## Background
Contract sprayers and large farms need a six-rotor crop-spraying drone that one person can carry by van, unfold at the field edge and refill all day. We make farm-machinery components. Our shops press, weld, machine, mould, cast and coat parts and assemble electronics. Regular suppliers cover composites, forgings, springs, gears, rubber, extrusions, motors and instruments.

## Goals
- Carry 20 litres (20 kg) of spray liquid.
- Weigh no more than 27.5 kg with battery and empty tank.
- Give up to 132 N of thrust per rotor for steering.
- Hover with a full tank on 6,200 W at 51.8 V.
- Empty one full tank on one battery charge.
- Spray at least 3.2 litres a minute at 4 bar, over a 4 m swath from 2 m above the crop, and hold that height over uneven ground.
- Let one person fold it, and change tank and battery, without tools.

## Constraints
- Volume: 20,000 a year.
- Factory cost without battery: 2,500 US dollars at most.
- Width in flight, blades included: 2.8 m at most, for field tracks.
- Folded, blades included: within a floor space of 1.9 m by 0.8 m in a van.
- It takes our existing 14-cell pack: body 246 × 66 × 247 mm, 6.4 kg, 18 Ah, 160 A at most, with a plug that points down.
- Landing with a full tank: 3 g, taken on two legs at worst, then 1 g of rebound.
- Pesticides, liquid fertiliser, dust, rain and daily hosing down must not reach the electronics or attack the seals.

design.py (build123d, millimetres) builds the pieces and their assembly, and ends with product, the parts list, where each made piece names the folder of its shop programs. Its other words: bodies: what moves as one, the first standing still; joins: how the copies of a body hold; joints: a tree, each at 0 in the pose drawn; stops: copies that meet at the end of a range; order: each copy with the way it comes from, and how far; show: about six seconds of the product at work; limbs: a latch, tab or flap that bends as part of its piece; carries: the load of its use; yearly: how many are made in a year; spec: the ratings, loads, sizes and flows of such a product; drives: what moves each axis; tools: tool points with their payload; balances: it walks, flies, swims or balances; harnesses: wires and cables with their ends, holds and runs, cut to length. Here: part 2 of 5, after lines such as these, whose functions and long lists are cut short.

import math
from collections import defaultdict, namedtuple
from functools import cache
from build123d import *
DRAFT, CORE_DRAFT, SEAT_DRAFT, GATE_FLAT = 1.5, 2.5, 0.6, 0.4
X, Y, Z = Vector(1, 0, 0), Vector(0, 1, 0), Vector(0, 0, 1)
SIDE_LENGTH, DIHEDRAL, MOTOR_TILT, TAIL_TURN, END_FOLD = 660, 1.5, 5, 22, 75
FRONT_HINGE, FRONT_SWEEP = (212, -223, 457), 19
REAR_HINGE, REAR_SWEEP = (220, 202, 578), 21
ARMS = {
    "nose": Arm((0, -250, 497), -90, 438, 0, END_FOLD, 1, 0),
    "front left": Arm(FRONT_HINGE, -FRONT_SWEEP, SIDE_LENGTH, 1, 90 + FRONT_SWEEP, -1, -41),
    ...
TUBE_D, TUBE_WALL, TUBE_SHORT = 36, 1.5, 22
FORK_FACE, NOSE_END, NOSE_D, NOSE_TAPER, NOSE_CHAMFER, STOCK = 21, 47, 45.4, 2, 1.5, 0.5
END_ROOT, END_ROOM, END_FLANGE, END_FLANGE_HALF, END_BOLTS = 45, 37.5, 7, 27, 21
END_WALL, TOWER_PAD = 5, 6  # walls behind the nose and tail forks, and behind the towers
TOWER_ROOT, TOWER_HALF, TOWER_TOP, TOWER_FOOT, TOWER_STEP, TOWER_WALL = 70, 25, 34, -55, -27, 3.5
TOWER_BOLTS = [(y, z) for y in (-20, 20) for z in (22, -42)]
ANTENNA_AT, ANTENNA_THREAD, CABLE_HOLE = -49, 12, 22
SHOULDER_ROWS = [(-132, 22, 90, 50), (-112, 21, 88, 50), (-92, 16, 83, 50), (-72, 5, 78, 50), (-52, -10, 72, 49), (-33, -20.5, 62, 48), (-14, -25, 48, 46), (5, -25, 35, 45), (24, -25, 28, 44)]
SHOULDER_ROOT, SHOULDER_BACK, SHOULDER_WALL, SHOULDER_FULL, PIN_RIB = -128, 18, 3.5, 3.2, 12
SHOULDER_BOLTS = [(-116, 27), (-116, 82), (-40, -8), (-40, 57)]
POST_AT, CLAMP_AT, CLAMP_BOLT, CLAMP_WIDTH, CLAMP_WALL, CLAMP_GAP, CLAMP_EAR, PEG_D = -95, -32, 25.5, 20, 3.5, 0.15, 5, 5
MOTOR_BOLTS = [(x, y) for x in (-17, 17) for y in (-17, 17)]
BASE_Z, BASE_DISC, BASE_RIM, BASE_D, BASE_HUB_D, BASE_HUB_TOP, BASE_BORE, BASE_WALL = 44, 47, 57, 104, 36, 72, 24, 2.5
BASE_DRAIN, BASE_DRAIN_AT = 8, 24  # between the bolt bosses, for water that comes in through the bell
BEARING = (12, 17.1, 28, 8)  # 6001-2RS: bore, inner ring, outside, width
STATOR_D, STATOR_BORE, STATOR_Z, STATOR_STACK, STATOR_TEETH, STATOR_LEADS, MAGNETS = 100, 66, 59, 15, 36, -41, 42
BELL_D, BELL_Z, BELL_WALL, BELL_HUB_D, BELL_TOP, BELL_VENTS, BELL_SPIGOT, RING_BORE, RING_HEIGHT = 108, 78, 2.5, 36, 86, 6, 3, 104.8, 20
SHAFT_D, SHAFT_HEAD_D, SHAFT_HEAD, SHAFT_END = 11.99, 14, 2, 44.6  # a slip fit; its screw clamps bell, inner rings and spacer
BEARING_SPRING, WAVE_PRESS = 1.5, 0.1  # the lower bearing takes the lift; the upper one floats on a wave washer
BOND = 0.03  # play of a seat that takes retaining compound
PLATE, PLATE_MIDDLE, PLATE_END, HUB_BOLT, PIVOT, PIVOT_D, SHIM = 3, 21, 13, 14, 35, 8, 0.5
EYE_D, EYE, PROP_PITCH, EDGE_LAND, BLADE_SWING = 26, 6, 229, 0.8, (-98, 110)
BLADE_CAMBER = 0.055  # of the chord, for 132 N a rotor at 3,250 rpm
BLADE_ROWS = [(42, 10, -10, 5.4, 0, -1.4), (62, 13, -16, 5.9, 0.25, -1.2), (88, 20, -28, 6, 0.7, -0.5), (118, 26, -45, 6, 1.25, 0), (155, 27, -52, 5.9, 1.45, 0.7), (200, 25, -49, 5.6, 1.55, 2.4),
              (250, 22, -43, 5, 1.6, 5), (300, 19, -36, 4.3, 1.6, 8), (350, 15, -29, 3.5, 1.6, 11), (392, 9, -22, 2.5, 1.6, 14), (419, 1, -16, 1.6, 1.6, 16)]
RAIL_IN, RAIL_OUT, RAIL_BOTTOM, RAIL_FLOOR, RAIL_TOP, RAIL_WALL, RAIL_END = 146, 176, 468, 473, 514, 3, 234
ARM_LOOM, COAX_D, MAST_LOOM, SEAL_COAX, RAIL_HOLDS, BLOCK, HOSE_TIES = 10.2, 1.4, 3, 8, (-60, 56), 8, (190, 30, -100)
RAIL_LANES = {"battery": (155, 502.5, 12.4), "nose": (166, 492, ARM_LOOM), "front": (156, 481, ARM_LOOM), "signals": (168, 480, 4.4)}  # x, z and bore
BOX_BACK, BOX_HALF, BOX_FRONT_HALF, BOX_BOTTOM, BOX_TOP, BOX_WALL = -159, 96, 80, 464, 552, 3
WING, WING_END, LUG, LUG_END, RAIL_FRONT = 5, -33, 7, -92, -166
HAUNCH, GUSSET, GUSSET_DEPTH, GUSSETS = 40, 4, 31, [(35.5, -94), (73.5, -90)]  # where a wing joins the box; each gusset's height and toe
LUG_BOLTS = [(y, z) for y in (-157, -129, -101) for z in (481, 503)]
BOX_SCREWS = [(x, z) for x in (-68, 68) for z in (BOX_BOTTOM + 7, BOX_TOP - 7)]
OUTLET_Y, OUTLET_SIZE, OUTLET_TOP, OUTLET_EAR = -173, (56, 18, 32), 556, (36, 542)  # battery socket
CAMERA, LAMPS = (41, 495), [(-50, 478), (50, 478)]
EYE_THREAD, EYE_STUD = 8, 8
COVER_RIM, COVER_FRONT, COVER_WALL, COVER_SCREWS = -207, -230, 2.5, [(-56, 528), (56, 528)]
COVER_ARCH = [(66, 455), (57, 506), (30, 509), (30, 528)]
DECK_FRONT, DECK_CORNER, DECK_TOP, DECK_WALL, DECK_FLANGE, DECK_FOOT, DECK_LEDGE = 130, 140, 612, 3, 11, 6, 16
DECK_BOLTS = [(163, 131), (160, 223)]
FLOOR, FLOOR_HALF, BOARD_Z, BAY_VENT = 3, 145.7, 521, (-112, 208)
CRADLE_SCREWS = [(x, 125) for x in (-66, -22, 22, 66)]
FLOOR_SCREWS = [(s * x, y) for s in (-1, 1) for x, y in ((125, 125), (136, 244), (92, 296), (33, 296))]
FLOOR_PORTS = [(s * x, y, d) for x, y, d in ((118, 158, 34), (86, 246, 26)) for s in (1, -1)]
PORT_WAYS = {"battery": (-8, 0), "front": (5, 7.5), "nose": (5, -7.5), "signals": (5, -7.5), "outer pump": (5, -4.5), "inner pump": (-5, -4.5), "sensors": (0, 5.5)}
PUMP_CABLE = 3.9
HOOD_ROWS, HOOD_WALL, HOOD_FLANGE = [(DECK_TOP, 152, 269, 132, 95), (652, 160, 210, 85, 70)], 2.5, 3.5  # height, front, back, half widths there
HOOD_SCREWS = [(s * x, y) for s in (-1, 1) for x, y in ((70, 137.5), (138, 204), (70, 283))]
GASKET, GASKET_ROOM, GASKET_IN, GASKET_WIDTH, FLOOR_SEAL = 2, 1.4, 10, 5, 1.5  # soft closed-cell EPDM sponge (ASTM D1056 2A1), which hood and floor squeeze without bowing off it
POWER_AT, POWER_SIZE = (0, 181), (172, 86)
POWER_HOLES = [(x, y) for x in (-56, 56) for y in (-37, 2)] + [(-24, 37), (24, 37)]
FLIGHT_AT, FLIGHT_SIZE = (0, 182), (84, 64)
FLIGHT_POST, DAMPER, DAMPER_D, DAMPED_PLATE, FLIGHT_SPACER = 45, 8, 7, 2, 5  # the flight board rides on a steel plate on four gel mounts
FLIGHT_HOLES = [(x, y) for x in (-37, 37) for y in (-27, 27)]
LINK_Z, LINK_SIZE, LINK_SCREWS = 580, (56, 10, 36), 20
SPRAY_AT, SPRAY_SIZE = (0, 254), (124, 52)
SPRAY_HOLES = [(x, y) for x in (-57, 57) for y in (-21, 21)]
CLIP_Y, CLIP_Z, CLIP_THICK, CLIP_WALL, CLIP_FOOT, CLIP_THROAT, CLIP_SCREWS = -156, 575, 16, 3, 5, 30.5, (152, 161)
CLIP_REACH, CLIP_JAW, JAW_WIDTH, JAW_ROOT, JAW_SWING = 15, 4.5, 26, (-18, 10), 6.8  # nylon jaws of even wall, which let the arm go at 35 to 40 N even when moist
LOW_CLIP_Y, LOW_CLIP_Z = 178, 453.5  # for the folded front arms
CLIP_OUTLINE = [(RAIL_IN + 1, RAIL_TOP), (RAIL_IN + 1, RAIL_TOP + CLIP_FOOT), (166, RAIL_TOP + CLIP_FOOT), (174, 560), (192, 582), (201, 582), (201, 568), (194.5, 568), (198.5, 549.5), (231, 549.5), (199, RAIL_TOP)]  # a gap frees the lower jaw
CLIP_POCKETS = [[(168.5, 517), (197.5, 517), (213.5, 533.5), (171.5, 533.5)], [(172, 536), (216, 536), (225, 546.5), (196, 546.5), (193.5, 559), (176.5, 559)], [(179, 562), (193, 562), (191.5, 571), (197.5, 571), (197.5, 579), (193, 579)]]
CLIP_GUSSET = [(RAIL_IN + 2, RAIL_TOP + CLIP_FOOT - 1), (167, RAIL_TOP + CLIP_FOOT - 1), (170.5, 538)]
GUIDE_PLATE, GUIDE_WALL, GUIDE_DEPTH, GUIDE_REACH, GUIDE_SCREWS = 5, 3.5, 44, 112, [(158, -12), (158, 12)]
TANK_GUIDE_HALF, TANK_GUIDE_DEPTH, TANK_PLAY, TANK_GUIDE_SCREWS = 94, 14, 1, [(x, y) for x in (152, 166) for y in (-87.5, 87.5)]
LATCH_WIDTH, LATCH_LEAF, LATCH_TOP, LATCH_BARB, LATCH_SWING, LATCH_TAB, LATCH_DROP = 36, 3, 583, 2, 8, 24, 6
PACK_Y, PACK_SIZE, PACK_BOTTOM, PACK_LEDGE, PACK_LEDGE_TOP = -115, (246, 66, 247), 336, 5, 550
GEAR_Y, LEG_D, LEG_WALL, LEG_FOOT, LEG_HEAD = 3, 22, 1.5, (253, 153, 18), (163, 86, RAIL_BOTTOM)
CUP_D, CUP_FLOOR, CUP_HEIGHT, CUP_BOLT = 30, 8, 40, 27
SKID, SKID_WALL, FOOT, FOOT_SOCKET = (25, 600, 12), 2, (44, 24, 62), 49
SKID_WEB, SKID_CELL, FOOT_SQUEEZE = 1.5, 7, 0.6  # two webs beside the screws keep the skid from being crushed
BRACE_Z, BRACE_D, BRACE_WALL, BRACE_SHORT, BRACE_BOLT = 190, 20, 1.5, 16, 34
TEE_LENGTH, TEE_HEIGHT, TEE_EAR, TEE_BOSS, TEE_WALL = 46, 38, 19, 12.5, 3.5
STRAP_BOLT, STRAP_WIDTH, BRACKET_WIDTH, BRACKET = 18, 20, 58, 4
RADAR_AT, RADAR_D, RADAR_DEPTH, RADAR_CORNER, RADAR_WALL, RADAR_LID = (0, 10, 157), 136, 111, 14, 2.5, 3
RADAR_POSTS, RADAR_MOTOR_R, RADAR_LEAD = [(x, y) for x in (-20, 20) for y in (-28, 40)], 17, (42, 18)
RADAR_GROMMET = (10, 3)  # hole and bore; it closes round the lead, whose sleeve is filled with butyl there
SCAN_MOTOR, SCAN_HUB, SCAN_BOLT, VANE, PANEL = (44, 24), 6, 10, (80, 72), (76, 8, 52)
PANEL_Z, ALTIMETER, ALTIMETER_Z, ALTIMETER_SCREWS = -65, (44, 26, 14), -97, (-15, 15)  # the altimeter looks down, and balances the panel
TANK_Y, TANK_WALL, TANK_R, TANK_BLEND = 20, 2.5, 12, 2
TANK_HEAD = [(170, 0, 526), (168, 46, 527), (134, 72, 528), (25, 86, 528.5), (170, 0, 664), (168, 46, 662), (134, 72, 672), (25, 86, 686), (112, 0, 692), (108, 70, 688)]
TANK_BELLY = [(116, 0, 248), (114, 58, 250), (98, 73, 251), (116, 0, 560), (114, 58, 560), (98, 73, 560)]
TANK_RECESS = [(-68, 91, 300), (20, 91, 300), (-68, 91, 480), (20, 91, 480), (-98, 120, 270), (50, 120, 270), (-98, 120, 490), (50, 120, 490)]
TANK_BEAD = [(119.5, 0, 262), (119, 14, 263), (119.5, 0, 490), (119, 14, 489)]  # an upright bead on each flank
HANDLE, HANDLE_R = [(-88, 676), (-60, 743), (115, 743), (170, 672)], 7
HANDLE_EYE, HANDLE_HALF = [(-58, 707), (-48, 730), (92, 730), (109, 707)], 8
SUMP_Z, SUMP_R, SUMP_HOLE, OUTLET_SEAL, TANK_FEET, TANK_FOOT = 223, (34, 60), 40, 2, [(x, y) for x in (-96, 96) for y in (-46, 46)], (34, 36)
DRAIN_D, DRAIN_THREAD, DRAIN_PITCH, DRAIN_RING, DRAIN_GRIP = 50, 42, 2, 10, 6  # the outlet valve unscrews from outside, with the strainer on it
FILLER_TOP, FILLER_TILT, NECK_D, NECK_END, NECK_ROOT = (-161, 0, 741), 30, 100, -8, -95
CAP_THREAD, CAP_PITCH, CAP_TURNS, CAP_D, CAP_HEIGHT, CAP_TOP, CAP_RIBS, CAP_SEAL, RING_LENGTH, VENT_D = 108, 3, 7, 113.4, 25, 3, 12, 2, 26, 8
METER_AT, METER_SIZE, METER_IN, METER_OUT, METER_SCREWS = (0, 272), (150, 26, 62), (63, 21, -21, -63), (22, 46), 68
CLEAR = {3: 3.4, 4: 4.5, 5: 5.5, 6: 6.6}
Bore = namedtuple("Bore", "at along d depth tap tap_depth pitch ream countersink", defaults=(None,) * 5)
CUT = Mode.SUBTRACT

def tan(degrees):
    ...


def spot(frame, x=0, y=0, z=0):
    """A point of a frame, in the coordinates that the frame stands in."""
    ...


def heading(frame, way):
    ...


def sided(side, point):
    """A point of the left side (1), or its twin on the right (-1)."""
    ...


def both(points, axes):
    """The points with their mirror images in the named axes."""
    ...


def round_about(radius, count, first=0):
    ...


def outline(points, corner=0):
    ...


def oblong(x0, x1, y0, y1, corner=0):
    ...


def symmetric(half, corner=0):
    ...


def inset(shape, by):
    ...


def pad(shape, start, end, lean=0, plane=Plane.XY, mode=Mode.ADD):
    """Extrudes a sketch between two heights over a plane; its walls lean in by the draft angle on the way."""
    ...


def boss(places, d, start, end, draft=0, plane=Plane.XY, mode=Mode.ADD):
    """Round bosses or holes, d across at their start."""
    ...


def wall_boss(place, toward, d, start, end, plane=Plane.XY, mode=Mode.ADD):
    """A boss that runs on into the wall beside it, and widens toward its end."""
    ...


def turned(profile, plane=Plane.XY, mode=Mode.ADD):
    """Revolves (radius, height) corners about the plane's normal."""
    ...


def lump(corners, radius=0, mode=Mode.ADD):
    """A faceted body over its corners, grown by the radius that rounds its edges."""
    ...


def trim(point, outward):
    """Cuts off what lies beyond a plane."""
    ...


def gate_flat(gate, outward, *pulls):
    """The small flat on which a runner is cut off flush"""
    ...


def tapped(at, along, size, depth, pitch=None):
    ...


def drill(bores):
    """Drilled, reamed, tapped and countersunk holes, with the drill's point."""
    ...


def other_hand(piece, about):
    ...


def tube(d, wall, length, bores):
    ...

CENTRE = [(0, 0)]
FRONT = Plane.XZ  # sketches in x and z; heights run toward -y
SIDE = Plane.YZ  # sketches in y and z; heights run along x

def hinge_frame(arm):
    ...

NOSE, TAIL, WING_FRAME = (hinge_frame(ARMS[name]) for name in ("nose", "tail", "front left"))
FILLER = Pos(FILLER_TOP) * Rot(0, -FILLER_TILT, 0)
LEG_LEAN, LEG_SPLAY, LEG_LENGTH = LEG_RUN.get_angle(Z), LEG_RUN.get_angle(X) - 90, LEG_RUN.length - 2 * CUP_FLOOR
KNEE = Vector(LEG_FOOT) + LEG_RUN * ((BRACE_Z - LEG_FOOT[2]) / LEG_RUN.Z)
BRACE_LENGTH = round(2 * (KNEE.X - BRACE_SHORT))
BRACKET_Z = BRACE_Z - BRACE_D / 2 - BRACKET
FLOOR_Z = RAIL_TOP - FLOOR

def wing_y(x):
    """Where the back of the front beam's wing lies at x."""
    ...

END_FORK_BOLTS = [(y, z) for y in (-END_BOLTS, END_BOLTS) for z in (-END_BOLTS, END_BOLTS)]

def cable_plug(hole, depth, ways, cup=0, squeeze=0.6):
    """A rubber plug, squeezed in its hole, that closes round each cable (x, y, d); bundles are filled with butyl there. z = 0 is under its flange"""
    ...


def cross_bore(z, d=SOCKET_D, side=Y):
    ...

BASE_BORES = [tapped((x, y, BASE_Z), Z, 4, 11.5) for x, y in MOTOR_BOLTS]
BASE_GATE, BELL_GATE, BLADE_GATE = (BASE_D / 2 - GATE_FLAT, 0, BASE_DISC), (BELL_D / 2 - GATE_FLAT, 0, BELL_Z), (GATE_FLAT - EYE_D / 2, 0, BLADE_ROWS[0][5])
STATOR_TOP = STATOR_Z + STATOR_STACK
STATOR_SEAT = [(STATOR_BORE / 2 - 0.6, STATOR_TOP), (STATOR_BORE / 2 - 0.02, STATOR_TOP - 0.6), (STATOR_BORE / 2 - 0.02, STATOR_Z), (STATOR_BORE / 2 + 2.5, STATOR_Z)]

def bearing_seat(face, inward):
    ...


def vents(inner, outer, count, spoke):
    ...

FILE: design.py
@cache
def motor_base_casting():
    deck, rim, seat, hub, bore, race = BASE_DISC + BASE_WALL, BASE_D / 2, STATOR_BORE / 2, BASE_HUB_D / 2, BASE_BORE / 2, BEARING[2] / 2 - STOCK
    low, high = BASE_Z + BEARING[3] - STOCK, BASE_HUB_TOP - BEARING[3] - BEARING_SPRING + STOCK
    with BuildPart() as part:
        turned([(race, BASE_Z), (hub, BASE_Z), (hub + 0.2, BASE_DISC), (rim, BASE_DISC), (rim - 0.3, BASE_RIM), (rim - 2, BASE_RIM), (rim - 2.5, deck), (seat + 1.9, deck), (seat + 1.5, STATOR_Z + STOCK),
                (seat + 0.7, STATOR_Z + STOCK), (seat + 0.3, STATOR_TOP), (seat - 2, STATOR_TOP), (seat - 2.9, deck), (hub, deck), (hub - 0.8, BASE_HUB_TOP), (race, BASE_HUB_TOP), (race - 0.4, high), (bore + 0.4, high), (bore, low), (race - 0.4, low)])
        boss(MOTOR_BOLTS, 9, BASE_DISC, BASE_Z, CORE_DRAFT)
        boss(MOTOR_BOLTS, 9, deck, STATOR_Z + 2, CORE_DRAFT)
        pad(vents(seat + 3.5, rim - 4, 6, 9), BASE_DISC, deck, mode=CUT)
        boss(round_about(BASE_DRAIN_AT, len(MOTOR_BOLTS)), BASE_DRAIN, BASE_DISC, deck, -CORE_DRAFT, mode=CUT)
        gate_flat(BASE_GATE, X, Z)
    return part.part


def make_motor_base():
    with BuildPart() as part:
        add(motor_base_casting())
        turned([*STATOR_SEAT, (STATOR_SEAT[-1][0], STATOR_TOP)], mode=CUT)
        for face, inward in ((BASE_Z, 1), (BASE_HUB_TOP, -1)):
            turned([*bearing_seat(face, inward), (BASE_BORE / 2 - 1, face)], mode=CUT)
        drill(BASE_BORES)
    return part.part


BELL_BORE = SHAFT_D + BOND
BELL_BORES = [Bore((0, y, BELL_TOP), -Z, 3.3, 11.5, 4, 10) for y in (-HUB_BOLT, HUB_BOLT)]
BELL_SEAT = [(RING_BORE / 2 - 0.5, BELL_Z - BELL_SPIGOT), (RING_BORE / 2 - 0.02, BELL_Z - BELL_SPIGOT + 0.5), (RING_BORE / 2 - 0.02, BELL_Z), (BELL_D / 2 + 1, BELL_Z)]


@cache
def bell_casting():
    rim, seat, hub, top, low = BELL_D / 2, RING_BORE / 2 + STOCK, BELL_HUB_D / 2, BELL_Z + BELL_WALL, BELL_Z - BELL_SPIGOT
    with BuildPart() as part:
        turned([(5.4, BASE_HUB_TOP), (8, BASE_HUB_TOP), (8.5, BELL_Z), (seat - 3, BELL_Z), (seat - 2.6, low), (seat - 0.2, low), (seat, BELL_Z), (rim, BELL_Z), (rim - 0.1, top - 1), (rim - 1.2, top),
                (hub + 0.5, top), (hub, BELL_TOP), (5.4, BELL_TOP), (5.1, BELL_Z)])
        pad(vents(hub + 4, rim - 8, BELL_VENTS, 10), BELL_Z, top, mode=CUT)
        gate_flat(BELL_GATE, X, Z)
    return part.part


def make_motor_bell():
    with BuildPart() as part:
        add(bell_casting())
        turned([*BELL_SEAT, (BELL_SEAT[-1][0], BELL_SEAT[0][1])], mode=CUT)
        boss(CENTRE, BELL_BORE, BASE_HUB_TOP, BELL_TOP, mode=CUT)
        drill(BELL_BORES)
    return part.part


SHAFT_PROFILE = [(SHAFT_D / 2 - 0.6, SHAFT_END), (SHAFT_D / 2, SHAFT_END + 0.6), (SHAFT_D / 2, BELL_TOP), (SHAFT_HEAD_D / 2, BELL_TOP), (SHAFT_HEAD_D / 2, BELL_TOP + SHAFT_HEAD)]
SHAFT_BORE = tapped((0, 0, SHAFT_END), Z, 5, 13)


def make_motor_shaft():
    with BuildPart() as part:
        turned([(0, SHAFT_END), *SHAFT_PROFILE, (0, BELL_TOP + SHAFT_HEAD)])
        drill([SHAFT_BORE])
    return part.part


PLATE_CORNERS = [(PIVOT + PLATE_END, -11, 10), (PIVOT + PLATE_END, 11, 10), (0, PLATE_MIDDLE + 1, 20), (-PIVOT - PLATE_END, 11, 10), (-PIVOT - PLATE_END, -11, 10), (0, -PLATE_MIDDLE - 1, 20)]
PLATE_HOLES = [(0, 0, SHAFT_HEAD_D + 0.2), *((s * PIVOT, 0, PIVOT_D + 0.2) for s in (-1, 1)), *((0, s * HUB_BOLT, CLEAR[4]) for s in (-1, 1))]


def blank(corners, holes, thickness):
    """A flat piece from its corners (x, y, radius) and holes (x, y, d)."""
    with BuildPart() as part:
        with BuildSketch() as sketch:
            Polygon(*(c[:2] for c in corners), align=None)
            for x, y, radius in corners:
                fillet(sketch.vertices().sort_by_distance((x, y, 0))[0], radius)
            for x, y, d in holes:
                with Locations((x, y)):
                    Circle(d / 2, mode=CUT)
        extrude(amount=thickness)
    return part.part


def make_clamp_plate():
    return blank(PLATE_CORNERS, PLATE_HOLES, PLATE)


def blade_chord(row, share, lift=0):
    """A point of a blade section: share 0 is the leading edge and 1 the trailing edge."""
    radius, lead, trail, _, helix, rise = row
    y = lead + (trail - lead) * share
    return y, rise + y * helix * PROP_PITCH / (2 * math.pi * radius) + lift


def blade_curve(row, side):
    """Poles of a section's back (1), belly (-1) or mean line (0), from the leading edge."""
    _, lead, trail, thickness, helix, _ = row
    swell = thickness - EDGE_LAND
    arch = max(BLADE_CAMBER * (lead - trail) * min(helix, 1), swell / 3) * 4 / 3
    return [blade_chord(row, share, up * arch + side * (EDGE_LAND / 2 + out * swell)) for share, up, out in ((0, 0, 0), (0.08, 0.6, 0.85), (0.55, 1.35, 0.45), (1, 0, 0))]


@cache
def make_ccw_blade():
    """x runs out from the pivot."""
    with BuildPart() as part:
        for row in BLADE_ROWS:
            with BuildSketch(SIDE.offset(row[0] - PIVOT)):
                with BuildLine():
                    back, belly = Bezier(*blade_curve(row, 1)), Bezier(*blade_curve(row, -1)[::-1])
                    Line(back @ 1, belly @ 0)
                    Line(belly @ 1, back @ 0)
                make_face()
        loft()
        for end in (-EYE / 2, EYE / 2):
            boss(CENTRE, EYE_D, BLADE_ROWS[0][5], end, DRAFT)
        boss(CENTRE, PIVOT_D + 0.2, -EYE / 2, EYE / 2, mode=CUT)
        gate_flat(BLADE_GATE, -X, Z, -Z)
    return part.part


def make_cw_blade():
    return other_hand(make_ccw_blade(), Plane.XZ)


# ---------------------------------------------------------------- frame

BACK = Plane((0, 0, 0), x_dir=(-1, 0, 0), z_dir=(0, 1, 0))  # sketches in -x and z; heights are y
BOX_FACE = Plane(spot(NOSE, -END_ROOT), x_dir=X, z_dir=heading(NOSE, X))
OUTLET_SCREWS = [(s * OUTLET_EAR[0], OUTLET_EAR[1]) for s in (-1, 1)]


def on_nose(x, z, out=0):
    return BOX_FACE.from_local_coords((x, z - BOX_FACE.origin.Z, out))


def mirrored(bores):
    return [*bores, *(b._replace(at=sided(-1, b.at), along=sided(-1, b.along)) for b in bores)]


BEAM_PORT = spot(WING_FRAME, SHOULDER_ROOT, -2, 56)
BEAM_BORES = [Bore(spot(NOSE, -END_ROOT), heading(NOSE, -X), CABLE_HOLE, END_WALL + 2), *(Bore(spot(NOSE, -END_ROOT, y, z), heading(NOSE, -X), CLEAR[5], END_WALL + 2) for y, z in END_FORK_BOLTS),
              *(Bore(on_nose(x, z), -BOX_FACE.z_dir, EYE_THREAD - 1, EYE_STUD + 4, EYE_THREAD, EYE_STUD + 2.5, 1) for x, z in (CAMERA, *LAMPS)),
              *(tapped(on_nose(x, z, 0.2), Y, 4, END_WALL + 2) for x, z in COVER_SCREWS), *(tapped((x, BOX_BACK, z), -Y, 3, 8) for x, z in BOX_SCREWS), *(tapped((x, OUTLET_Y - 2, z), -Y, 4, 10) for x, z in OUTLET_SCREWS),
              *mirrored([Bore(BEAM_PORT, heading(WING_FRAME, -X), 25, 9), *(Bore(spot(WING_FRAME, x, SHOULDER_BACK, z), heading(WING_FRAME, Y), CLEAR[5], WING + 1) for x, z in SHOULDER_BOLTS),
                         *(Bore((RAIL_OUT - RAIL_WALL, y, z), -X, 5, LUG + 4, 6, LUG + 2) for y, z in LUG_BOLTS)])]


@cache
def nose_box(wall=0):
    front = BOX_FACE.origin.Y - 4
    lean = (BOX_HALF - BOX_FRONT_HALF) / (BOX_BACK - BOX_FACE.origin.Y)
    with BuildPart() as part:
        for y in (BOX_BACK, front):
            half, rise = BOX_HALF - wall * END_WALL / BOX_WALL - (BOX_BACK - y) * lean, wall + (BOX_BACK - y) * tan(DRAFT)
            with BuildSketch(BACK.offset(y)):
                add(oblong(-half, half, BOX_BOTTOM + rise, BOX_TOP - rise, 6 - wall))
        loft(ruled=True)
        trim(BOX_FACE.offset(-wall * END_WALL / BOX_WALL).origin, BOX_FACE.z_dir)
    return part.part


def beam_windows(mode=CUT):
    """The cable ways into the rails, and the notch for the battery socket."""
    for s in (-1, 1):
        pad(oblong(s * (RAIL_IN - 14), s * (RAIL_OUT - RAIL_WALL - LUG - 1), RAIL_BOTTOM + 4, RAIL_TOP - 3, 6), BOX_BACK, BOX_BACK - 36, DRAFT, BACK, mode)
    pad(oblong(-OUTLET_SIZE[0] / 2 - 1.2, OUTLET_SIZE[0] / 2 + 1.2, BOX_TOP - 8, BOX_TOP + 4), BOX_BACK, OUTLET_Y - OUTLET_SIZE[1] / 2 - 0.5, DRAFT, BACK, mode)


@cache
def beam_wing():
    """The left wing, with haunches to the box's corners, gussets inside the shoulder, and the lug for the rail on a flared root."""
    rows = [row for row in SHOULDER_ROWS if SHOULDER_ROWS[0][0] + HAUNCH <= row[0] <= WING_END]
    floor, roof = (z - spot(WING_FRAME, SHOULDER_ROOT).Z for z in (BOX_BOTTOM + 1, BOX_TOP - 1))
    edge = [(SHOULDER_ROOT - 8, floor), *((x, low) for x, low, _, _ in rows), *((x, high) for x, _, high, _ in rows[::-1]), (SHOULDER_ROOT - 6, roof)]
    edge[1] = (edge[1][0], floor)
    web, low, high = RAIL_OUT - RAIL_WALL, RAIL_FLOOR + 0.3, RAIL_TOP - RAIL_WALL - 0.3
    with BuildPart() as part:
        for y, by in ((WING, 0), (0, 0.25)):
            with BuildSketch(Plane(WING_FRAME * FRONT.location * Pos((WING - y) * tan(FRONT_SWEEP), 0, -SHOULDER_BACK - y))):
                add(inset(outline(edge), by) if by else outline(edge))
        loft(ruled=True)
        trim((0, BOX_BACK, 0), Y)
        inner = lambda y: web - LUG + (y - RAIL_FRONT) * tan(1)
        lump([(x, y, z) for y, lean in ((wing_y(web) - 1, 0), (LUG_END, 1.6)) for x in (web, inner(y)) for z in (low + lean, high - lean)])
        lump([(x, y, z) for y, down, up in ((wing_y(web) - 1, 24, 13), (RAIL_FRONT - 1, 5, 5)) for x in (web, inner(y)) for z in (low - down, high + up)])
        for z, toe in GUSSETS:
            corners = ((SHOULDER_ROOT - 3, -1), (toe, -1), (SHOULDER_ROOT - 2, GUSSET_DEPTH))
            lump([spot(WING_FRAME, x, SHOULDER_BACK - depth, z + s * (GUSSET / 2 - depth * tan(1))) for x, depth in corners for s in (-1, 1)])
    return part.part


@cache
def front_beam_casting():
    with BuildPart() as room:
        add(nose_box(BOX_WALL))
        for screws, face in ((BOX_SCREWS, BOX_BACK), (OUTLET_SCREWS, OUTLET_Y - 2)):
            for x, z in screws:
                wall_boss((x, z), (0, math.copysign(12, z - BOX_FACE.origin.Z)), 8, face, BOX_FACE.origin.Y - 2, BACK, CUT)
        for eye in (CAMERA, *LAMPS):
            boss(CENTRE, 2 * EYE_THREAD + 1, 0, EYE_STUD, CORE_DRAFT, Plane(on_nose(*eye), z_dir=Y), CUT)
    with BuildPart() as part:
        add([nose_box(), beam_wing(), other_hand(beam_wing(), Plane.YZ)])
        add(room.part, mode=CUT)
        beam_windows()
    return part.part


def make_front_beam():
    with BuildPart() as part:
        add(front_beam_casting())
        drill(BEAM_BORES)
    return part.part


BEAM_LID = [(x, z, 4) for x, z in ((BOX_HALF - 4, BOX_BOTTOM), (BOX_HALF - 4, BOX_TOP), (4 - BOX_HALF, BOX_TOP), (4 - BOX_HALF, BOX_BOTTOM))], [(x, z, CLEAR[3]) for x, z in BOX_SCREWS], 1.5


def make_beam_lid():
    return blank(*BEAM_LID)


@cache
def nose_cover_skin(wall=0):
    half, r = BOX_FRONT_HALF - 3, 5
    with BuildPart() as part:
        rim = [(half - r, COVER_RIM + 8, z) for z in (BOX_BOTTOM + r + 2, BOX_TOP + 4 - r)]
        face = [(half - r - 2, COVER_FRONT + r, BOX_BOTTOM + r + 4), (half - r - 2, COVER_FRONT + r, BOX_TOP - 14), (half - r - 1, COVER_RIM - 6, BOX_TOP + 3 - r)]
        lump(both(rim + face, "x"), r - wall)
        trim((0, COVER_RIM, 0), Y)
    return part.part


COVER_GATE = (BOX_FRONT_HALF - 3.8, COVER_RIM, CAMERA[1])


def cover_arch(mode=CUT):
    pad(symmetric(COVER_ARCH, 4), COVER_RIM, COVER_FRONT - 1, DRAFT, BACK, mode)


def make_nose_cover():
    with BuildPart() as part:
        add(nose_cover_skin())
        add(nose_cover_skin(COVER_WALL), mode=CUT)
        cover_arch()
        gate_flat(COVER_GATE, X, -Y)
        boss(COVER_SCREWS, 9, on_nose(*COVER_SCREWS[0]).Y - 0.12, COVER_FRONT + 1, -SEAT_DRAFT, BACK)
        boss(COVER_SCREWS, CLEAR[4], COVER_FRONT, COVER_RIM + 5, -SEAT_DRAFT, BACK, CUT)
    return part.part


RAIL_SECTION = [(RAIL_IN, RAIL_BOTTOM), (RAIL_OUT, RAIL_BOTTOM), (RAIL_OUT, RAIL_TOP), (RAIL_IN, RAIL_TOP), (RAIL_IN, RAIL_TOP - RAIL_WALL), (RAIL_OUT - RAIL_WALL, RAIL_TOP - RAIL_WALL),
                (RAIL_OUT - RAIL_WALL, RAIL_FLOOR), (RAIL_IN, RAIL_FLOOR)]
RAIL_BORES = [*(Bore((RAIL_OUT, y, z), -X, CLEAR[6], 4) for y, z in LUG_BOLTS), *(Bore((x, y, RAIL_TOP), -Z, CLEAR[6], 4) for x, y in DECK_BOLTS),
              *(Bore((LEG_HEAD[0], GEAR_Y + s * LEG_HEAD[1], z), way, CLEAR[6], 6) for s in (-1, 1) for z, way in ((RAIL_BOTTOM, Z), (RAIL_TOP, -Z))),  # a leg's screw, and its key from above
              *(tapped((x, middle + y, RAIL_TOP), -Z, 3, 5) for middle, screws in ((PACK_Y, GUIDE_SCREWS), (TANK_Y, TANK_GUIDE_SCREWS)) for x, y in screws),
              *(tapped((x, y, z), way, 3, 6.5) for y, z, way in ((CLIP_Y, RAIL_TOP, -Z), (LOW_CLIP_Y, RAIL_BOTTOM, Z)) for x in CLIP_SCREWS),
              *(Bore((RAIL_IN + 5, y, RAIL_BOTTOM), Z, CLEAR[4], 6) for y in HOSE_TIES)]


@cache
def make_left_rail():
    with BuildPart() as part:
        pad(outline(RAIL_SECTION), -RAIL_END, -RAIL_FRONT, plane=FRONT)
        drill(RAIL_BORES)
    return part.part


def make_right_rail():
    return other_hand(make_left_rail(), Plane.YZ)


def make_cable_block():
    """Holds the looms in a rail's channel; each snaps in through its slit"""
    middle = (RAIL_IN + RAIL_OUT) / 2
    with BuildPart() as part:
        pad(oblong(RAIL_IN, RAIL_OUT - RAIL_WALL, RAIL_FLOOR, RAIL_TOP - RAIL_WALL, 2), -BLOCK / 2, BLOCK / 2, plane=FRONT)
        for x, z, d in RAIL_LANES.values():
            boss([(x, z)], d, -BLOCK, BLOCK, plane=FRONT, mode=CUT)
            pad(oblong(x, x + math.copysign(12, x - middle), z - d / 4, z + d / 4), -BLOCK, BLOCK, plane=FRONT, mode=CUT)
    return part.part


def deck_corners(z=RAIL_TOP):
    """Half of the rear frame's plan at a height: its walls lie square to the rear arms and the tail arm."""
    reach = lambda root, hinge_z: root / math.cos(math.radians(DIHEDRAL)) + (z - hinge_z) * tan(DIHEDRAL)
    flat = Pos(REAR_HINGE) * Rot(0, 0, REAR_SWEEP)
    corner, back = spot(flat, -reach(TOWER_ROOT, REAR_HINGE[2]), -TOWER_HALF - 8), ARMS["tail"].hinge[1] - reach(END_ROOT, ARMS["tail"].hinge[2])
    return [(DECK_CORNER, DECK_FRONT), (corner.X, corner.Y), (corner.X - (back - corner.Y) * tan(REAR_SWEEP), back)]


@cache
def deck_outline(by=0, corner=8):
    with BuildSketch() as sketch:
        add(inset(symmetric(deck_corners()), by) if by else symmetric(deck_corners()))
        fillet(sketch.vertices(), corner)
    return sketch.sketch


DECK_LEAN = (DECK_TOP - RAIL_TOP) * tan(DIHEDRAL)
LINK = Pos(0, DECK_FRONT + DECK_WALL + (LINK_Z - RAIL_TOP) * tan(DIHEDRAL), LINK_Z) * Rot(-DIHEDRAL, 0, 0)  # on the front wall, which takes its heat
TOWER_FRAME = hinge_frame(ARMS["rear left"])
DECK_BORES = [Bore(spot(TAIL, -END_ROOT), heading(TAIL, -X), CABLE_HOLE, END_WALL + 2), *(Bore(spot(TAIL, -END_ROOT, y, z), heading(TAIL, -X), CLEAR[5], END_WALL + 2) for y, z in END_FORK_BOLTS),
              *mirrored([Bore(spot(TOWER_FRAME, -TOWER_ROOT), heading(TOWER_FRAME, -X), CABLE_HOLE, TOWER_PAD + 2), *(Bore(spot(TOWER_FRAME, -TOWER_ROOT, y, z), heading(TOWER_FRAME, -X), CLEAR[5], TOWER_PAD + 1) for y, z in TOWER_BOLTS),
                         *(Bore((x, y, RAIL_TOP), Z, CLEAR[6], DECK_FOOT + 1) for x, y in DECK_BOLTS)]),
              *(Bore(spot(LINK, x, -DECK_WALL), heading(LINK, Y), CLEAR[3], DECK_WALL + 1) for x in (-LINK_SCREWS, LINK_SCREWS)),
              *(tapped((x, y, RAIL_TOP), Z, 4, DECK_FOOT + 1.5) for x, y in FLOOR_SCREWS + CRADLE_SCREWS), *(tapped((x, y, DECK_TOP), -Z, 4, DECK_FOOT + 2) for x, y in HOOD_SCREWS)]


@cache
def rear_frame_casting():
    front = DECK_FRONT - DECK_FLANGE
    with BuildSketch() as foot:
        add(deck_outline(-DECK_FLANGE, 12))
        add(oblong(-RAIL_OUT + 2, RAIL_OUT - 2, front, RAIL_END, 8))
    with BuildPart() as part:
        pad(foot.sketch, RAIL_TOP, RAIL_TOP + DECK_FOOT, DRAFT)
        pad(deck_outline(), RAIL_TOP, DECK_TOP, DIHEDRAL)
        pad(deck_outline(DECK_WALL, 8 - DECK_WALL), RAIL_TOP, DECK_TOP - DECK_FOOT + 1, DIHEDRAL, mode=CUT)
        lump(both([(half - depth, deck_corners(z)[-1][1] - depth, z) for z, half in ((RAIL_TOP, 50), (DECK_TOP - 2, 53)) for depth in (1, END_WALL)], "x"))
        for s in (-1, 1):  # pads from the foot to the top ledge take the towers' screws
            corners = [(-TOWER_ROOT - depth, y, z - REAR_HINGE[2]) for z, wide in ((RAIL_TOP + 2.5, 0), (DECK_TOP - 1, 2)) for depth, ends in ((1, (-31, 33)), (TOWER_PAD, (-31, 28))) for y in (ends[0], ends[1] + wide)]
            lump([sided(s, spot(TOWER_FRAME, *corner)) for corner in corners])
        pad(deck_outline(-FLOOR_SEAL - 0.5), RAIL_TOP, RAIL_TOP + GASKET_ROOM, 5, mode=CUT)
        boss(HOOD_SCREWS, 9, DECK_TOP - 2, DECK_TOP - 13.5, DRAFT)  # blind, so that no screw leads past the gasket
        pad(deck_outline(DECK_LEAN + DECK_LEDGE), DECK_TOP - DECK_FOOT, DECK_TOP, 3, mode=CUT)
    return part.part


def make_rear_frame():
    with BuildPart() as part:
        add(rear_frame_casting())
        drill(DECK_BORES)
    return part.part


def shifted(holes, by):
    return [(x + by[0], y + by[1]) for x, y in holes]


BOARD_SCREWS = shifted(POWER_HOLES, POWER_AT) + shifted(SPRAY_HOLES, SPRAY_AT)
METER_BOSSES = shifted([(-METER_SCREWS, 0), (METER_SCREWS, 0)], METER_AT)
FLIGHT_POSTS = shifted(FLIGHT_HOLES, FLIGHT_AT)
FLOOR_BORES = [tapped((x, y, BOARD_Z), -Z, 3, 7) for x, y in FLIGHT_POSTS]


@cache
def deck_floor_moulding():
    with BuildPart() as part:
        pad(deck_outline(-DECK_FLANGE, 12) & oblong(-FLOOR_HALF, FLOOR_HALF, 0, 400), FLOOR_Z, RAIL_TOP)
        boss(BOARD_SCREWS + FLIGHT_POSTS, 7, RAIL_TOP, BOARD_Z, 1)
        boss(BOARD_SCREWS + FLIGHT_POSTS, 2.3, BOARD_Z, FLOOR_Z + 1.5, mode=CUT)
        for y in (160, 200, 256):  # ribs under the boards
            pad(oblong(-68, 68, y - 1, y + 1), RAIL_TOP, RAIL_TOP + 3, 1)
        boss(FLOOR_SCREWS + CRADLE_SCREWS + METER_BOSSES, CLEAR[4], FLOOR_Z, RAIL_TOP, mode=CUT)
        for x, y, d in [*FLOOR_PORTS, (*BAY_VENT, VENT_D)]:
            boss([(x, y)], d, FLOOR_Z, RAIL_TOP, mode=CUT)
    return part.part


def make_deck_floor():
    with BuildPart() as part:
        add(deck_floor_moulding())
        drill(FLOOR_BORES)
    return part.part


@cache
def hood_skin(wall=0):
    r = 8
    with BuildPart() as part:
        lump(both([p for z, front, back, wide, narrow in HOOD_ROWS for p in ((wide - r, front + r, z), (narrow - r, back - r, z))], "x"), r - wall)
        trim((0, 0, DECK_TOP + 0.5), -Z)
    return part.part


def make_avionics_hood():
    with BuildPart() as part:
        pad(deck_outline(DECK_LEAN, 5.5), DECK_TOP, DECK_TOP + HOOD_FLANGE, 1)
        add(hood_skin())
        add(hood_skin(HOOD_WALL), mode=CUT)
        pad(deck_outline(DECK_LEAN + GASKET_IN - 1), DECK_TOP, DECK_TOP + GASKET_ROOM, mode=CUT)
        boss(HOOD_SCREWS, CLEAR[4], DECK_TOP, DECK_TOP + HOOD_FLANGE, mode=CUT)
    return part.part


def make_hood_gasket():
    with BuildPart() as part:
        pad(deck_outline(DECK_LEAN + GASKET_IN) - deck_outline(DECK_LEAN + GASKET_IN + GASKET_WIDTH), 0, GASKET)
    return part.part


def floor_window():
    return inset(symmetric(deck_corners()), DECK_WALL + 1) & oblong(7 - FLOOR_HALF, FLOOR_HALF - 7, 0, 400)


def make_floor_gasket():
    """Stuck on the floor; at the sides it bridges to the rails, which press it against the frame"""
    with BuildPart() as part:
        pad(deck_outline(-FLOOR_SEAL), 0, GASKET)
        pad(floor_window(), 0, GASKET, mode=CUT)
    return part.part


def floor_grommet(hole, names, side=1):
    return cable_plug(hole, FLOOR + 1.5, [(side * PORT_WAYS[name][0], PORT_WAYS[name][1], RAIL_LANES[name][2] if name in RAIL_LANES else PUMP_CABLE) for name in names])


def make_grommet_34():
    return floor_grommet(FLOOR_PORTS[0][2], ("battery", "front", "nose"))


def make_grommet_34_b():
    return floor_grommet(FLOOR_PORTS[1][2], ("battery", "front", "signals"), -1)


def make_grommet_26():
    return floor_grommet(FLOOR_PORTS[2][2], ("outer pump", "inner pump", "sensors"))


def make_cable_seal():
    return cable_plug(CABLE_HOLE, END_WALL, [(0, 0, ARM_LOOM)])


def make_tower_seal():
    return cable_plug(CABLE_HOLE, END_WALL, [(0, 0, ARM_LOOM), (SEAL_COAX, 0, MAST_LOOM), (-SEAL_COAX, 0, COAX_D)])


DAMPED_BLANK = [(s * FLIGHT_SIZE[0] / 2, t * FLIGHT_SIZE[1] / 2, 3) for s, t in ((1, -1), (1, 1), (-1, 1), (-1, -1))], [(x, y, 3.2) for x, y in FLIGHT_HOLES], DAMPED_PLATE


def make_damped_plate():
    return blank(*DAMPED_BLANK)


CLIP_CENTRE = (REAR_HINGE[0], CLIP_Z)
CLIP_BORES = [Bore((x, 0, RAIL_TOP + CLIP_FOOT), -Z, CLEAR[3], CLIP_FOOT + 1) for x in CLIP_SCREWS]

LOW_CLIP_BORES = [Bore((x, 0, RAIL_BOTTOM), -Z, CLEAR[3], CLIP_FOOT + 1) for x in CLIP_SCREWS]


def clip_mouth(x, z):
    """The tube's seat, a narrower throat, and a lead-in of 30 degrees."""
    half = [(0, CLIP_THROAT / 2), (CLIP_REACH - 5, CLIP_THROAT / 2), (CLIP_REACH + 10, CLIP_THROAT / 2 + 15 * tan(30))]
    with BuildSketch() as sketch:
        with Locations((x, z)):
            Circle(TUBE_D / 2 + 0.3)
            add(outline([*half, *((u, -v) for u, v in half[::-1])]))
    return sketch.sketch


def clip_jaws(x, z):
    """A ring of even wall, pinched in at the throat and flared at the lips."""
    outer, neck = TUBE_D / 2 + 0.3 + CLIP_JAW, CLIP_THROAT / 2 + CLIP_JAW + 0.3
    half = [(0, neck), (CLIP_REACH - 4, neck), (CLIP_REACH, neck + 4 * tan(30))]
    with BuildSketch() as sketch:
        with Locations((x, z)):
            Circle(outer)
            add(outline([*half, *((u, -v) for u, v in half[::-1])]))
        add(oblong(0, x + CLIP_REACH, 0, 2 * z), mode=Mode.INTERSECT)
        add(clip_mouth(x, z), mode=CUT)
    return sketch.sketch


@cache
def clip_skin():
    with BuildPart() as part:
        for shape, width in ((outline(CLIP_OUTLINE), CLIP_THICK), (outline(CLIP_GUSSET), CLIP_WALL), (clip_jaws(*CLIP_CENTRE), JAW_WIDTH)):
            pad(shape, -CLIP_THICK / 2, width - CLIP_THICK / 2, SEAT_DRAFT, FRONT)
    return part.part


@cache
def arm_clip_moulding():
    with BuildPart() as part:
        add(clip_skin())
        for pocket in CLIP_POCKETS:
            pad(outline(pocket, 1), -CLIP_THICK / 2, CLIP_THICK / 2 - CLIP_WALL, 1, FRONT, CUT)  # coring
    return part.part


@cache
def make_left_arm_clip():
    with BuildPart() as part:
        add(arm_clip_moulding())
        drill(CLIP_BORES)
    return part.part


def make_right_arm_clip():
    return other_hand(make_left_arm_clip(), Plane.YZ)


@cache
def low_clip_moulding():
    x, z, foot = FRONT_HINGE[0], LOW_CLIP_Z, RAIL_BOTTOM - CLIP_FOOT
    back = x - TUBE_D / 2 - 1
    stem = outline([(RAIL_IN + 1, RAIL_BOTTOM), (RAIL_OUT, RAIL_BOTTOM), (back, z + 7), (back, z + 2.5), (RAIL_OUT - 2, foot), (RAIL_IN + 1, foot)])
    with BuildPart() as part:
        for shape, width in ((stem, CLIP_THICK), (clip_jaws(x, z), JAW_WIDTH)):
            for end in (-width / 2, width / 2):
                pad(shape, 0, end, SEAT_DRAFT, FRONT)
    return part.part


def make_low_arm_clip():
    with BuildPart() as part:
        add(low_clip_moulding())
        drill(LOW_CLIP_BORES)
    return part.part


def make_tank_guide():
    """Bears on two corners of the tank's belly; y = 0 is the tank's middle"""
    (a, b), edge, end = (Vector(corner[:2]) for corner in TANK_BELLY[1:3]), RAIL_IN - 0.3, TANK_GUIDE_HALF
    along = (b - a).normalized()
    face = lambda by, past: [tuple(p + along.cross(Z) * (TANK_R + TANK_PLAY + by))[:2] for p in (a - along * past, b + along * past)]
    near, far = face(0, 3)
    with BuildPart() as part:
        half = [(edge - 12, near[1] - 8), face(1, 2)[0], face(1, 2)[1], (far[0] + 2, end), (edge, end)]
        pad(outline([*half, *((x, -y) for x, y in half[::-1])]), RAIL_TOP, RAIL_TOP - GUIDE_WALL, 1)
        for s in (-1, 1):
            pad(outline([(x, s * y) for x, y in (near, far, *face(GUIDE_WALL + 0.5, 3)[::-1])]), RAIL_TOP, RAIL_TOP - TANK_GUIDE_DEPTH, SEAT_DRAFT)
            pad(oblong(edge - 4.5, RAIL_OUT - 4, s * (end - 13), s * end, 2), RAIL_TOP, RAIL_TOP + GUIDE_PLATE, 1)
        boss(TANK_GUIDE_SCREWS, CLEAR[3], RAIL_TOP, RAIL_TOP + GUIDE_PLATE, mode=CUT)
    return part.part


def make_battery_guide():
    """y = 0 is the battery's middle."""
    end, side, top = PACK_SIZE[0] / 2 + 0.5, PACK_SIZE[1] / 2 + 0.5, RAIL_TOP + GUIDE_PLATE
    with BuildPart() as part:
        pad(outline([(GUIDE_REACH, -side - 5), (end + 12, -side - 5), (RAIL_OUT - 6, -20), (RAIL_OUT - 6, 20), (end + 12, side + 5), (GUIDE_REACH, side + 5)], 1), RAIL_TOP, top, 1)
        pad(oblong(GUIDE_REACH, end + GUIDE_WALL, -side - GUIDE_WALL, side + GUIDE_WALL, 1), RAIL_TOP, RAIL_TOP - GUIDE_DEPTH, SEAT_DRAFT)
        for way, draft in ((top, -15), (RAIL_TOP - GUIDE_DEPTH, -SEAT_DRAFT)):
            pad(oblong(0, end, -side, side), RAIL_TOP, way, draft, mode=CUT)
        boss(GUIDE_SCREWS, CLEAR[3], RAIL_TOP, top, mode=CUT)
    return part.part


LATCH_X, LATCH_Z = PACK_SIZE[0] / 2 + PACK_LEDGE + 0.5, RAIL_TOP + GUIDE_PLATE
LATCH_BORES = [Bore((x, y, LATCH_Z + 4), -Z, CLEAR[3], 5) for x, y in GUIDE_SCREWS]


@cache
def battery_latch_moulding():
    """A leaf with a barb and a sloping thumb tab, whose leg comes down on the foot before the leaf is overbent."""
    x, back, catch, tip, sole = LATCH_X, LATCH_X + LATCH_LEAF, PACK_LEDGE_TOP + 0.6, LATCH_X + LATCH_TAB, LATCH_Z + 4
    tab = [(back, catch + 11), (tip - 3, LATCH_TOP - 5), (tip - 3, sole + LATCH_DROP), (tip, sole + LATCH_DROP), (tip, LATCH_TOP), (tip - 2, LATCH_TOP), (back - 2.5, catch + 13)]
    leaf = [(x, LATCH_Z), (RAIL_OUT - 10, LATCH_Z), (RAIL_OUT - 10, sole), (back + 2, sole), (back, sole + 2), (back - 0.5, catch), *tab, (x - LATCH_BARB - 0.5, catch + 1), (x - LATCH_BARB - 0.5, catch), (x, catch)]
    with BuildPart() as part:
        for end in (-LATCH_WIDTH / 2, LATCH_WIDTH / 2):
            pad(outline(leaf), 0, end, SEAT_DRAFT, FRONT)
    return part.part


def make_battery_latch():
    with BuildPart() as part:
        add(battery_latch_moulding())
        drill(LATCH_BORES)
    return part.part


# ---------------------------------------------------------------- landing gear

CUP_PAD = Z.rotate(Axis.Y, LEG_LEAN)  # the way into the socket, square to the face that it is bolted on
CUP_GATE = Vector(1, 0, -tan(LEG_LEAN)) * (CUP_D / 2 - GATE_FLAT / 2)
CUP_BORES = [cross_bore(CUP_BOLT, CUP_D), Bore((0, 0, 0), CUP_PAD, 5, CUP_FLOOR + 5, 6, CUP_FLOOR + 3)]
LEG_BORES = [cross_bore(z, LEG_D) for z in (CUP_BOLT - CUP_FLOOR, LEG_LENGTH + CUP_FLOOR - CUP_BOLT)]
BRACE_BORES = [cross_bore(BRACE_LENGTH / 2 + s * (KNEE.X - BRACE_BOLT), BRACE_D) for s in (-1, 1)]
SKID_BORES = [Bore((0, s * LEG_FOOT[1], SKID[2] / 2), -Z, CLEAR[6], SKID[2] + 1) for s in (-1, 1)]
SKID_CELLS = [(-SKID_CELL / 2, SKID_CELL / 2), *(sorted((s * (SKID_CELL / 2 + SKID_WEB), s * (SKID[0] / 2 - SKID_WEB))) for s in (-1, 1))]


@cache
def leg_socket_casting():
    with BuildPart() as part:
        boss(CENTRE, CUP_D, -5, CUP_HEIGHT, 1)
        trim((0, 0, 0), -CUP_PAD)
        gate_flat(CUP_GATE, X, Z)
        boss(CENTRE, LEG_D + 0.1, CUP_FLOOR, CUP_HEIGHT, -SEAT_DRAFT, mode=CUT)
        boss(CENTRE, LEG_D - 4, CUP_FLOOR, CUP_FLOOR - 1.5, 10, mode=CUT)
    return part.part


def make_leg_socket():
    with BuildPart() as part:
        add(leg_socket_casting())
        drill(CUP_BORES)
    return part.part


def make_leg():
    return tube(LEG_D, LEG_WALL, LEG_LENGTH, LEG_BORES)


def make_brace():
    return tube(BRACE_D, BRACE_WALL, BRACE_LENGTH, BRACE_BORES)


def skid_section():
    with BuildSketch() as sketch:
        RectangleRounded(SKID[0], SKID[2], 2)
        for left, right in SKID_CELLS:
            add(oblong(left, right, SKID_WALL - SKID[2] / 2, SKID[2] / 2 - SKID_WALL, 0.5), mode=CUT)
    return sketch.sketch


def make_skid():
    with BuildPart() as part:
        pad(skid_section(), -SKID[1] / 2, SKID[1] / 2, plane=FRONT)
        drill(SKID_BORES)
    return part.part


def make_foot():
    """z runs from the mouth to the toe."""
    wide, high, r = FOOT[0] / 2, FOOT[1] / 2, 4
    with BuildPart() as part:
        lump(both([(wide - r - 3, high - r - 1, r), (wide - r, high - r, FOOT[2] / 2), (wide - r - 4, high - r - 1.5, FOOT[2] - r)], "xy"), r)
        pad(inset(oblong(-SKID[0] / 2, SKID[0] / 2, -SKID[2] / 2, SKID[2] / 2, 2), FOOT_SQUEEZE), 0, FOOT_SOCKET, mode=CUT)
    return part.part


TEE_BOLTS = [(-TEE_EAR, 6), (BRACE_BOLT, BRACE_D / 2 + TEE_WALL + 0.5)]  # place, height of the seat
TEE_GATE = (GATE_FLAT - TEE_EAR - TEE_BOSS / 2, 0, CLAMP_GAP)
TEE_LEG = Plane((0, 0, 0), x_dir=Z, z_dir=Y.rotate(Axis.Z, -LEG_SPLAY))


def tee_seats(mode=CUT):
    boss(CENTRE, LEG_D, -TEE_HEIGHT, TEE_HEIGHT, plane=TEE_LEG, mode=mode)
    boss(CENTRE, BRACE_D, 0, 2 * TEE_LENGTH, plane=SIDE, mode=mode)


@cache
def make_brace_clamp_a():
    """One shell of the tee between leg and brace: x along the brace, y up the leg."""
    with BuildPart() as part:
        r, h = LEG_D / 2 + TEE_WALL, TEE_HEIGHT / 2
        turned([(0, -h - 4), (r, -h), (r, h), (0, h + 4)], TEE_LEG)
        turned([(0, 0), (BRACE_D / 2 + TEE_WALL, 0), (BRACE_D / 2 + TEE_WALL, TEE_LENGTH - 1), (0, TEE_LENGTH + 3)], SIDE)
        for x, seat in TEE_BOLTS:
            boss([(x, 0)], TEE_BOSS, 0, seat, DRAFT)
            boss([(x, 0)], CLEAR[4], 0, seat, mode=CUT)
        trim((0, 0, CLAMP_GAP), -Z)
        gate_flat(TEE_GATE, -X, Z)
        tee_seats()
    return part.part


def make_brace_clamp_b():
    return other_hand(make_brace_clamp_a(), Plane.XZ)


def strap_seat(mode=CUT):
    r, top = BRACE_D / 2, BRACE_D / 2 - CLAMP_GAP
    boss(CENTRE, BRACE_D, -50, 50, plane=SIDE, mode=mode)
    pad(outline([(r, 0), (r + 0.3, top), (-r - 0.3, top), (-r, 0)]), -50, 50, plane=SIDE, mode=mode)


def make_brace_strap():
    """Holds the radar bracket under a brace; z points down."""
    r, top = BRACE_D / 2, BRACE_D / 2 - CLAMP_GAP
    with BuildPart() as part:
        with BuildSketch(SIDE):
            Circle(r + 3)
            add(outline([(r + 3, 0), (r + 3.3, top), (-r - 3.3, top), (-r - 3, 0)]))
        extrude(amount=STRAP_WIDTH, both=True)
        pad(oblong(-STRAP_WIDTH / 2, STRAP_WIDTH / 2, -40, 40), top, -30, DRAFT, mode=Mode.INTERSECT)
        pad(oblong(-STRAP_WIDTH / 2, STRAP_WIDTH / 2, -STRAP_BOLT - 6, STRAP_BOLT + 6, 5), top, top - 4, 1)
        strap_seat()
        boss([(0, -STRAP_BOLT), (0, STRAP_BOLT)], CLEAR[4], top, top - 4, mode=CUT)
    return part.part


BRACKET_END = KNEE.Y + STRAP_BOLT + 9
STRAP_SCREWS = [(0, GEAR_Y + s * KNEE.Y + t * STRAP_BOLT) for s in (-1, 1) for t in (-1, 1)]
RADAR_BRACKET = ([(s * BRACKET_WIDTH / 2 * w, GEAR_Y + s * y, 6) for s in (1, -1) for w, y in ((0.5, -BRACKET_END), (1, -55), (1, 55), (0.5, BRACKET_END))],
                 [(x, y, CLEAR[4]) for x, y in STRAP_SCREWS + shifted(RADAR_POSTS, RADAR_AT) + [(-10, TANK_Y), (10, TANK_Y)]], BRACKET)


def make_radar_bracket():
    return blank(*RADAR_BRACKET)


# ---------------------------------------------------------------- radar


SCAN_SCREWS, RADAR_HANG = round_about(RADAR_MOTOR_R, 3, 90), BRACKET_Z - RADAR_AT[2]
RADAR_GATE = (RADAR_D / 2 + 2 - GATE_FLAT, 0, -3)
RADAR_BORES = [*(tapped((x, y, RADAR_HANG), -Z, 4, 10) for x, y in RADAR_POSTS), *(Bore((x, y, RADAR_LID), -Z, CLEAR[3], RADAR_LID + 1) for x, y in SCAN_SCREWS),
               Bore((*RADAR_LEAD, RADAR_LID), -Z, RADAR_GROMMET[0], RADAR_LID + 1)]


@cache
def radar_base_casting():
    r = RADAR_D / 2
    with BuildPart() as part:
        turned([(0, 0), (r + 0.2, 0), (r + 0.4, -3), (r + 2, -3), (r + 1.8, RADAR_LID - 2), (r - 0.5, RADAR_LID), (0, RADAR_LID)])
        boss(RADAR_POSTS, 10, RADAR_LID, RADAR_HANG, CORE_DRAFT)
        gate_flat(RADAR_GATE, X, Z)
    return part.part


def make_radar_base():
    with BuildPart() as part:
        add(radar_base_casting())
        drill(RADAR_BORES)
    return part.part


@cache
def radome_skin(wall=0):
    with BuildPart() as part:
        boss(CENTRE, RADAR_D - 2 * wall, 0, wall - RADAR_DEPTH, 1)
        fillet(part.edges().sort_by(Axis.Z)[0], RADAR_CORNER - wall)
    return part.part


def make_radome():
    with BuildPart() as part:
        add(radome_skin())
        add(radome_skin(RADAR_WALL), mode=CUT)
    return part.part


VANE_TOP = -SCAN_MOTOR[1] - SCAN_HUB
PANEL_LEAD, PANEL_PLUG = (9, 8), -72
PANEL_SCREWS = [(s * (PANEL[0] / 2 - 6), PANEL_Z) for s in (-1, 1)]
VANE_BORES = [Bore((x, 3, z), -Y, CLEAR[3], 6) for x, z in PANEL_SCREWS + [(x, ALTIMETER_Z) for x in ALTIMETER_SCREWS]] + [Bore((0, 3, PANEL_PLUG), -Y, 12, 6)]


@cache
def radar_vane_moulding():
    with BuildPart() as part:
        boss(CENTRE, VANE[0] + 2, VANE_TOP, VANE_TOP - 3, DRAFT)
        pad(oblong(-VANE[0] / 2, VANE[0] / 2, -2, 2), VANE_TOP - 3, VANE_TOP - VANE[1], SEAT_DRAFT)
        boss([(0, -SCAN_BOLT), (0, SCAN_BOLT)], CLEAR[3], VANE_TOP, VANE_TOP - 3, mode=CUT)
        boss([PANEL_LEAD], 9, VANE_TOP, VANE_TOP - 3, mode=CUT)
    return part.part


def make_radar_vane():
    with BuildPart() as part:
        add(radar_vane_moulding())
        drill(VANE_BORES)
    return part.part


# ---------------------------------------------------------------- tank

TANK_FLOOR = Vector(0, (TANK_BELLY[0][2] - TANK_BELLY[1][2]) / TANK_BELLY[1][1], 1)  # square to the sloping floor
GAUGE_AT, GAUGE_D, GAUGE_HOLE, GAUGE_LIP = (-8, -TANK_RECESS[0][1] + TANK_R, 322), 14, 18, 1.5
TANK_BUTTON = (20, 298)
TANK_BORES = [Bore((0, 0, SUMP_Z), Z, SUMP_HOLE, 4), Bore(GAUGE_AT, Y, GAUGE_HOLE, 6)]


@cache
def tank_skin(wall=0, neck_end=NECK_END):
    """The tank's outside or, with a wall, the room in it."""
    small, wide = SUMP_R
    with BuildPart() as handle:
        lump(both([p for x, z in HANDLE for p in ((x, 0, z), (x - math.copysign(0.5, x), HANDLE_HALF, z - 0.5))], "y"), HANDLE_R - wall)
        for end in (-30, 30):
            pad(inset(outline(HANDLE_EYE, 3), -wall) if wall else outline(HANDLE_EYE, 3), 0, end, -4, FRONT, CUT)
    with BuildPart() as head:
        lump(both(TANK_HEAD, "xy"), TANK_R - wall)
        boss(CENTRE, NECK_D - 2 * wall, NECK_ROOT, neck_end, plane=Plane(FILLER))
        fillet(head.edges(Select.NEW), TANK_BLEND + wall)
        add(handle.part)
        fillet(head.edges(Select.NEW), TANK_BLEND + wall)
    with BuildPart() as part:
        lump(both(TANK_BELLY, "xy"), TANK_R - wall)
        lump([(x, -y, z) for x, y, z in TANK_RECESS], TANK_R + wall, CUT)
        lump(both(TANK_BEAD, "xy"), TANK_R - wall)
        add(head.part)
        fillet(part.edges(Select.NEW), TANK_BLEND + wall)
        turned([(0, SUMP_Z + wall), (small - wall / 4, SUMP_Z + wall), (wide - wall / 4, SUMP_Z + 21 + wall), (0, SUMP_Z + 21 + wall)])
        boss([TANK_BUTTON], 24, -GAUGE_AT[1] - wall - 1, -GAUGE_AT[1] - wall + 1.5, 68, FRONT)
    return part.part


def make_tank():
    with BuildPart() as part:
        add(tank_skin())
        add(tank_skin(TANK_WALL), mode=CUT)
        drill(TANK_BORES)
    return part.part


def make_tank_foot():
    """z = 0 is the sole; the rim follows the slope of the tank's floor."""
    d, height = TANK_FOOT
    with BuildPart() as part:
        boss(CENTRE, d - 3, 0, height + 2, -3)
        boss(CENTRE, d - 8, 2.5, height + 2, -3, mode=CUT)
        trim((0, 0, height), TANK_FLOOR)
    return part.part


@cache
def outlet_ring_moulding():
    with BuildPart() as part:
        boss(CENTRE, DRAIN_D, 0, -DRAIN_RING, 1)
        boss(CENTRE, DRAIN_THREAD - DRAIN_PITCH - 0.3, 0, -DRAIN_RING, 1, mode=CUT)
        gate_flat((DRAIN_D / 2 - GATE_FLAT, 0, 0), X, -Z)
    return part.part


def make_outlet_ring():
    """Welded under the sump, at z = 0"""
    with BuildPart() as part:
        add(outlet_ring_moulding())
        boss(CENTRE, DRAIN_THREAD, 0, -DRAIN_RING, mode=CUT)
    return part.part


RING_TOP, CAP_THREAD_END = -CAP_TOP - 0.8 * CAP_SEAL, -CAP_TOP - 5
RING_THREAD = [(CAP_THREAD / 2 - 1.8, RING_TOP), (CAP_THREAD / 2 - 1.8, CAP_THREAD_END - 1), (CAP_THREAD / 2, CAP_THREAD_END - 2.8), (CAP_THREAD / 2, RING_TOP - RING_LENGTH + 3), (CAP_THREAD / 2 + 1, RING_TOP - RING_LENGTH + 2)]


@cache
def filler_ring_moulding():
    with BuildPart() as part:
        boss(CENTRE, CAP_THREAD + 1, RING_TOP - RING_LENGTH - 4, RING_TOP, SEAT_DRAFT)
        boss(CENTRE, NECK_D + 0.1, NECK_END, RING_TOP - RING_LENGTH - 4, -SEAT_DRAFT, mode=CUT)
        boss(CENTRE, NECK_D - 3 * TANK_WALL, NECK_END, RING_TOP, mode=CUT)
    return part.part


def make_filler_ring():
    """The neck's thread is cut on a ring that is welded to the tank"""
    with BuildPart() as part:
        add(filler_ring_moulding())
        turned([*RING_THREAD, (RING_THREAD[-1][0], RING_TOP)], mode=CUT)
    return part.part
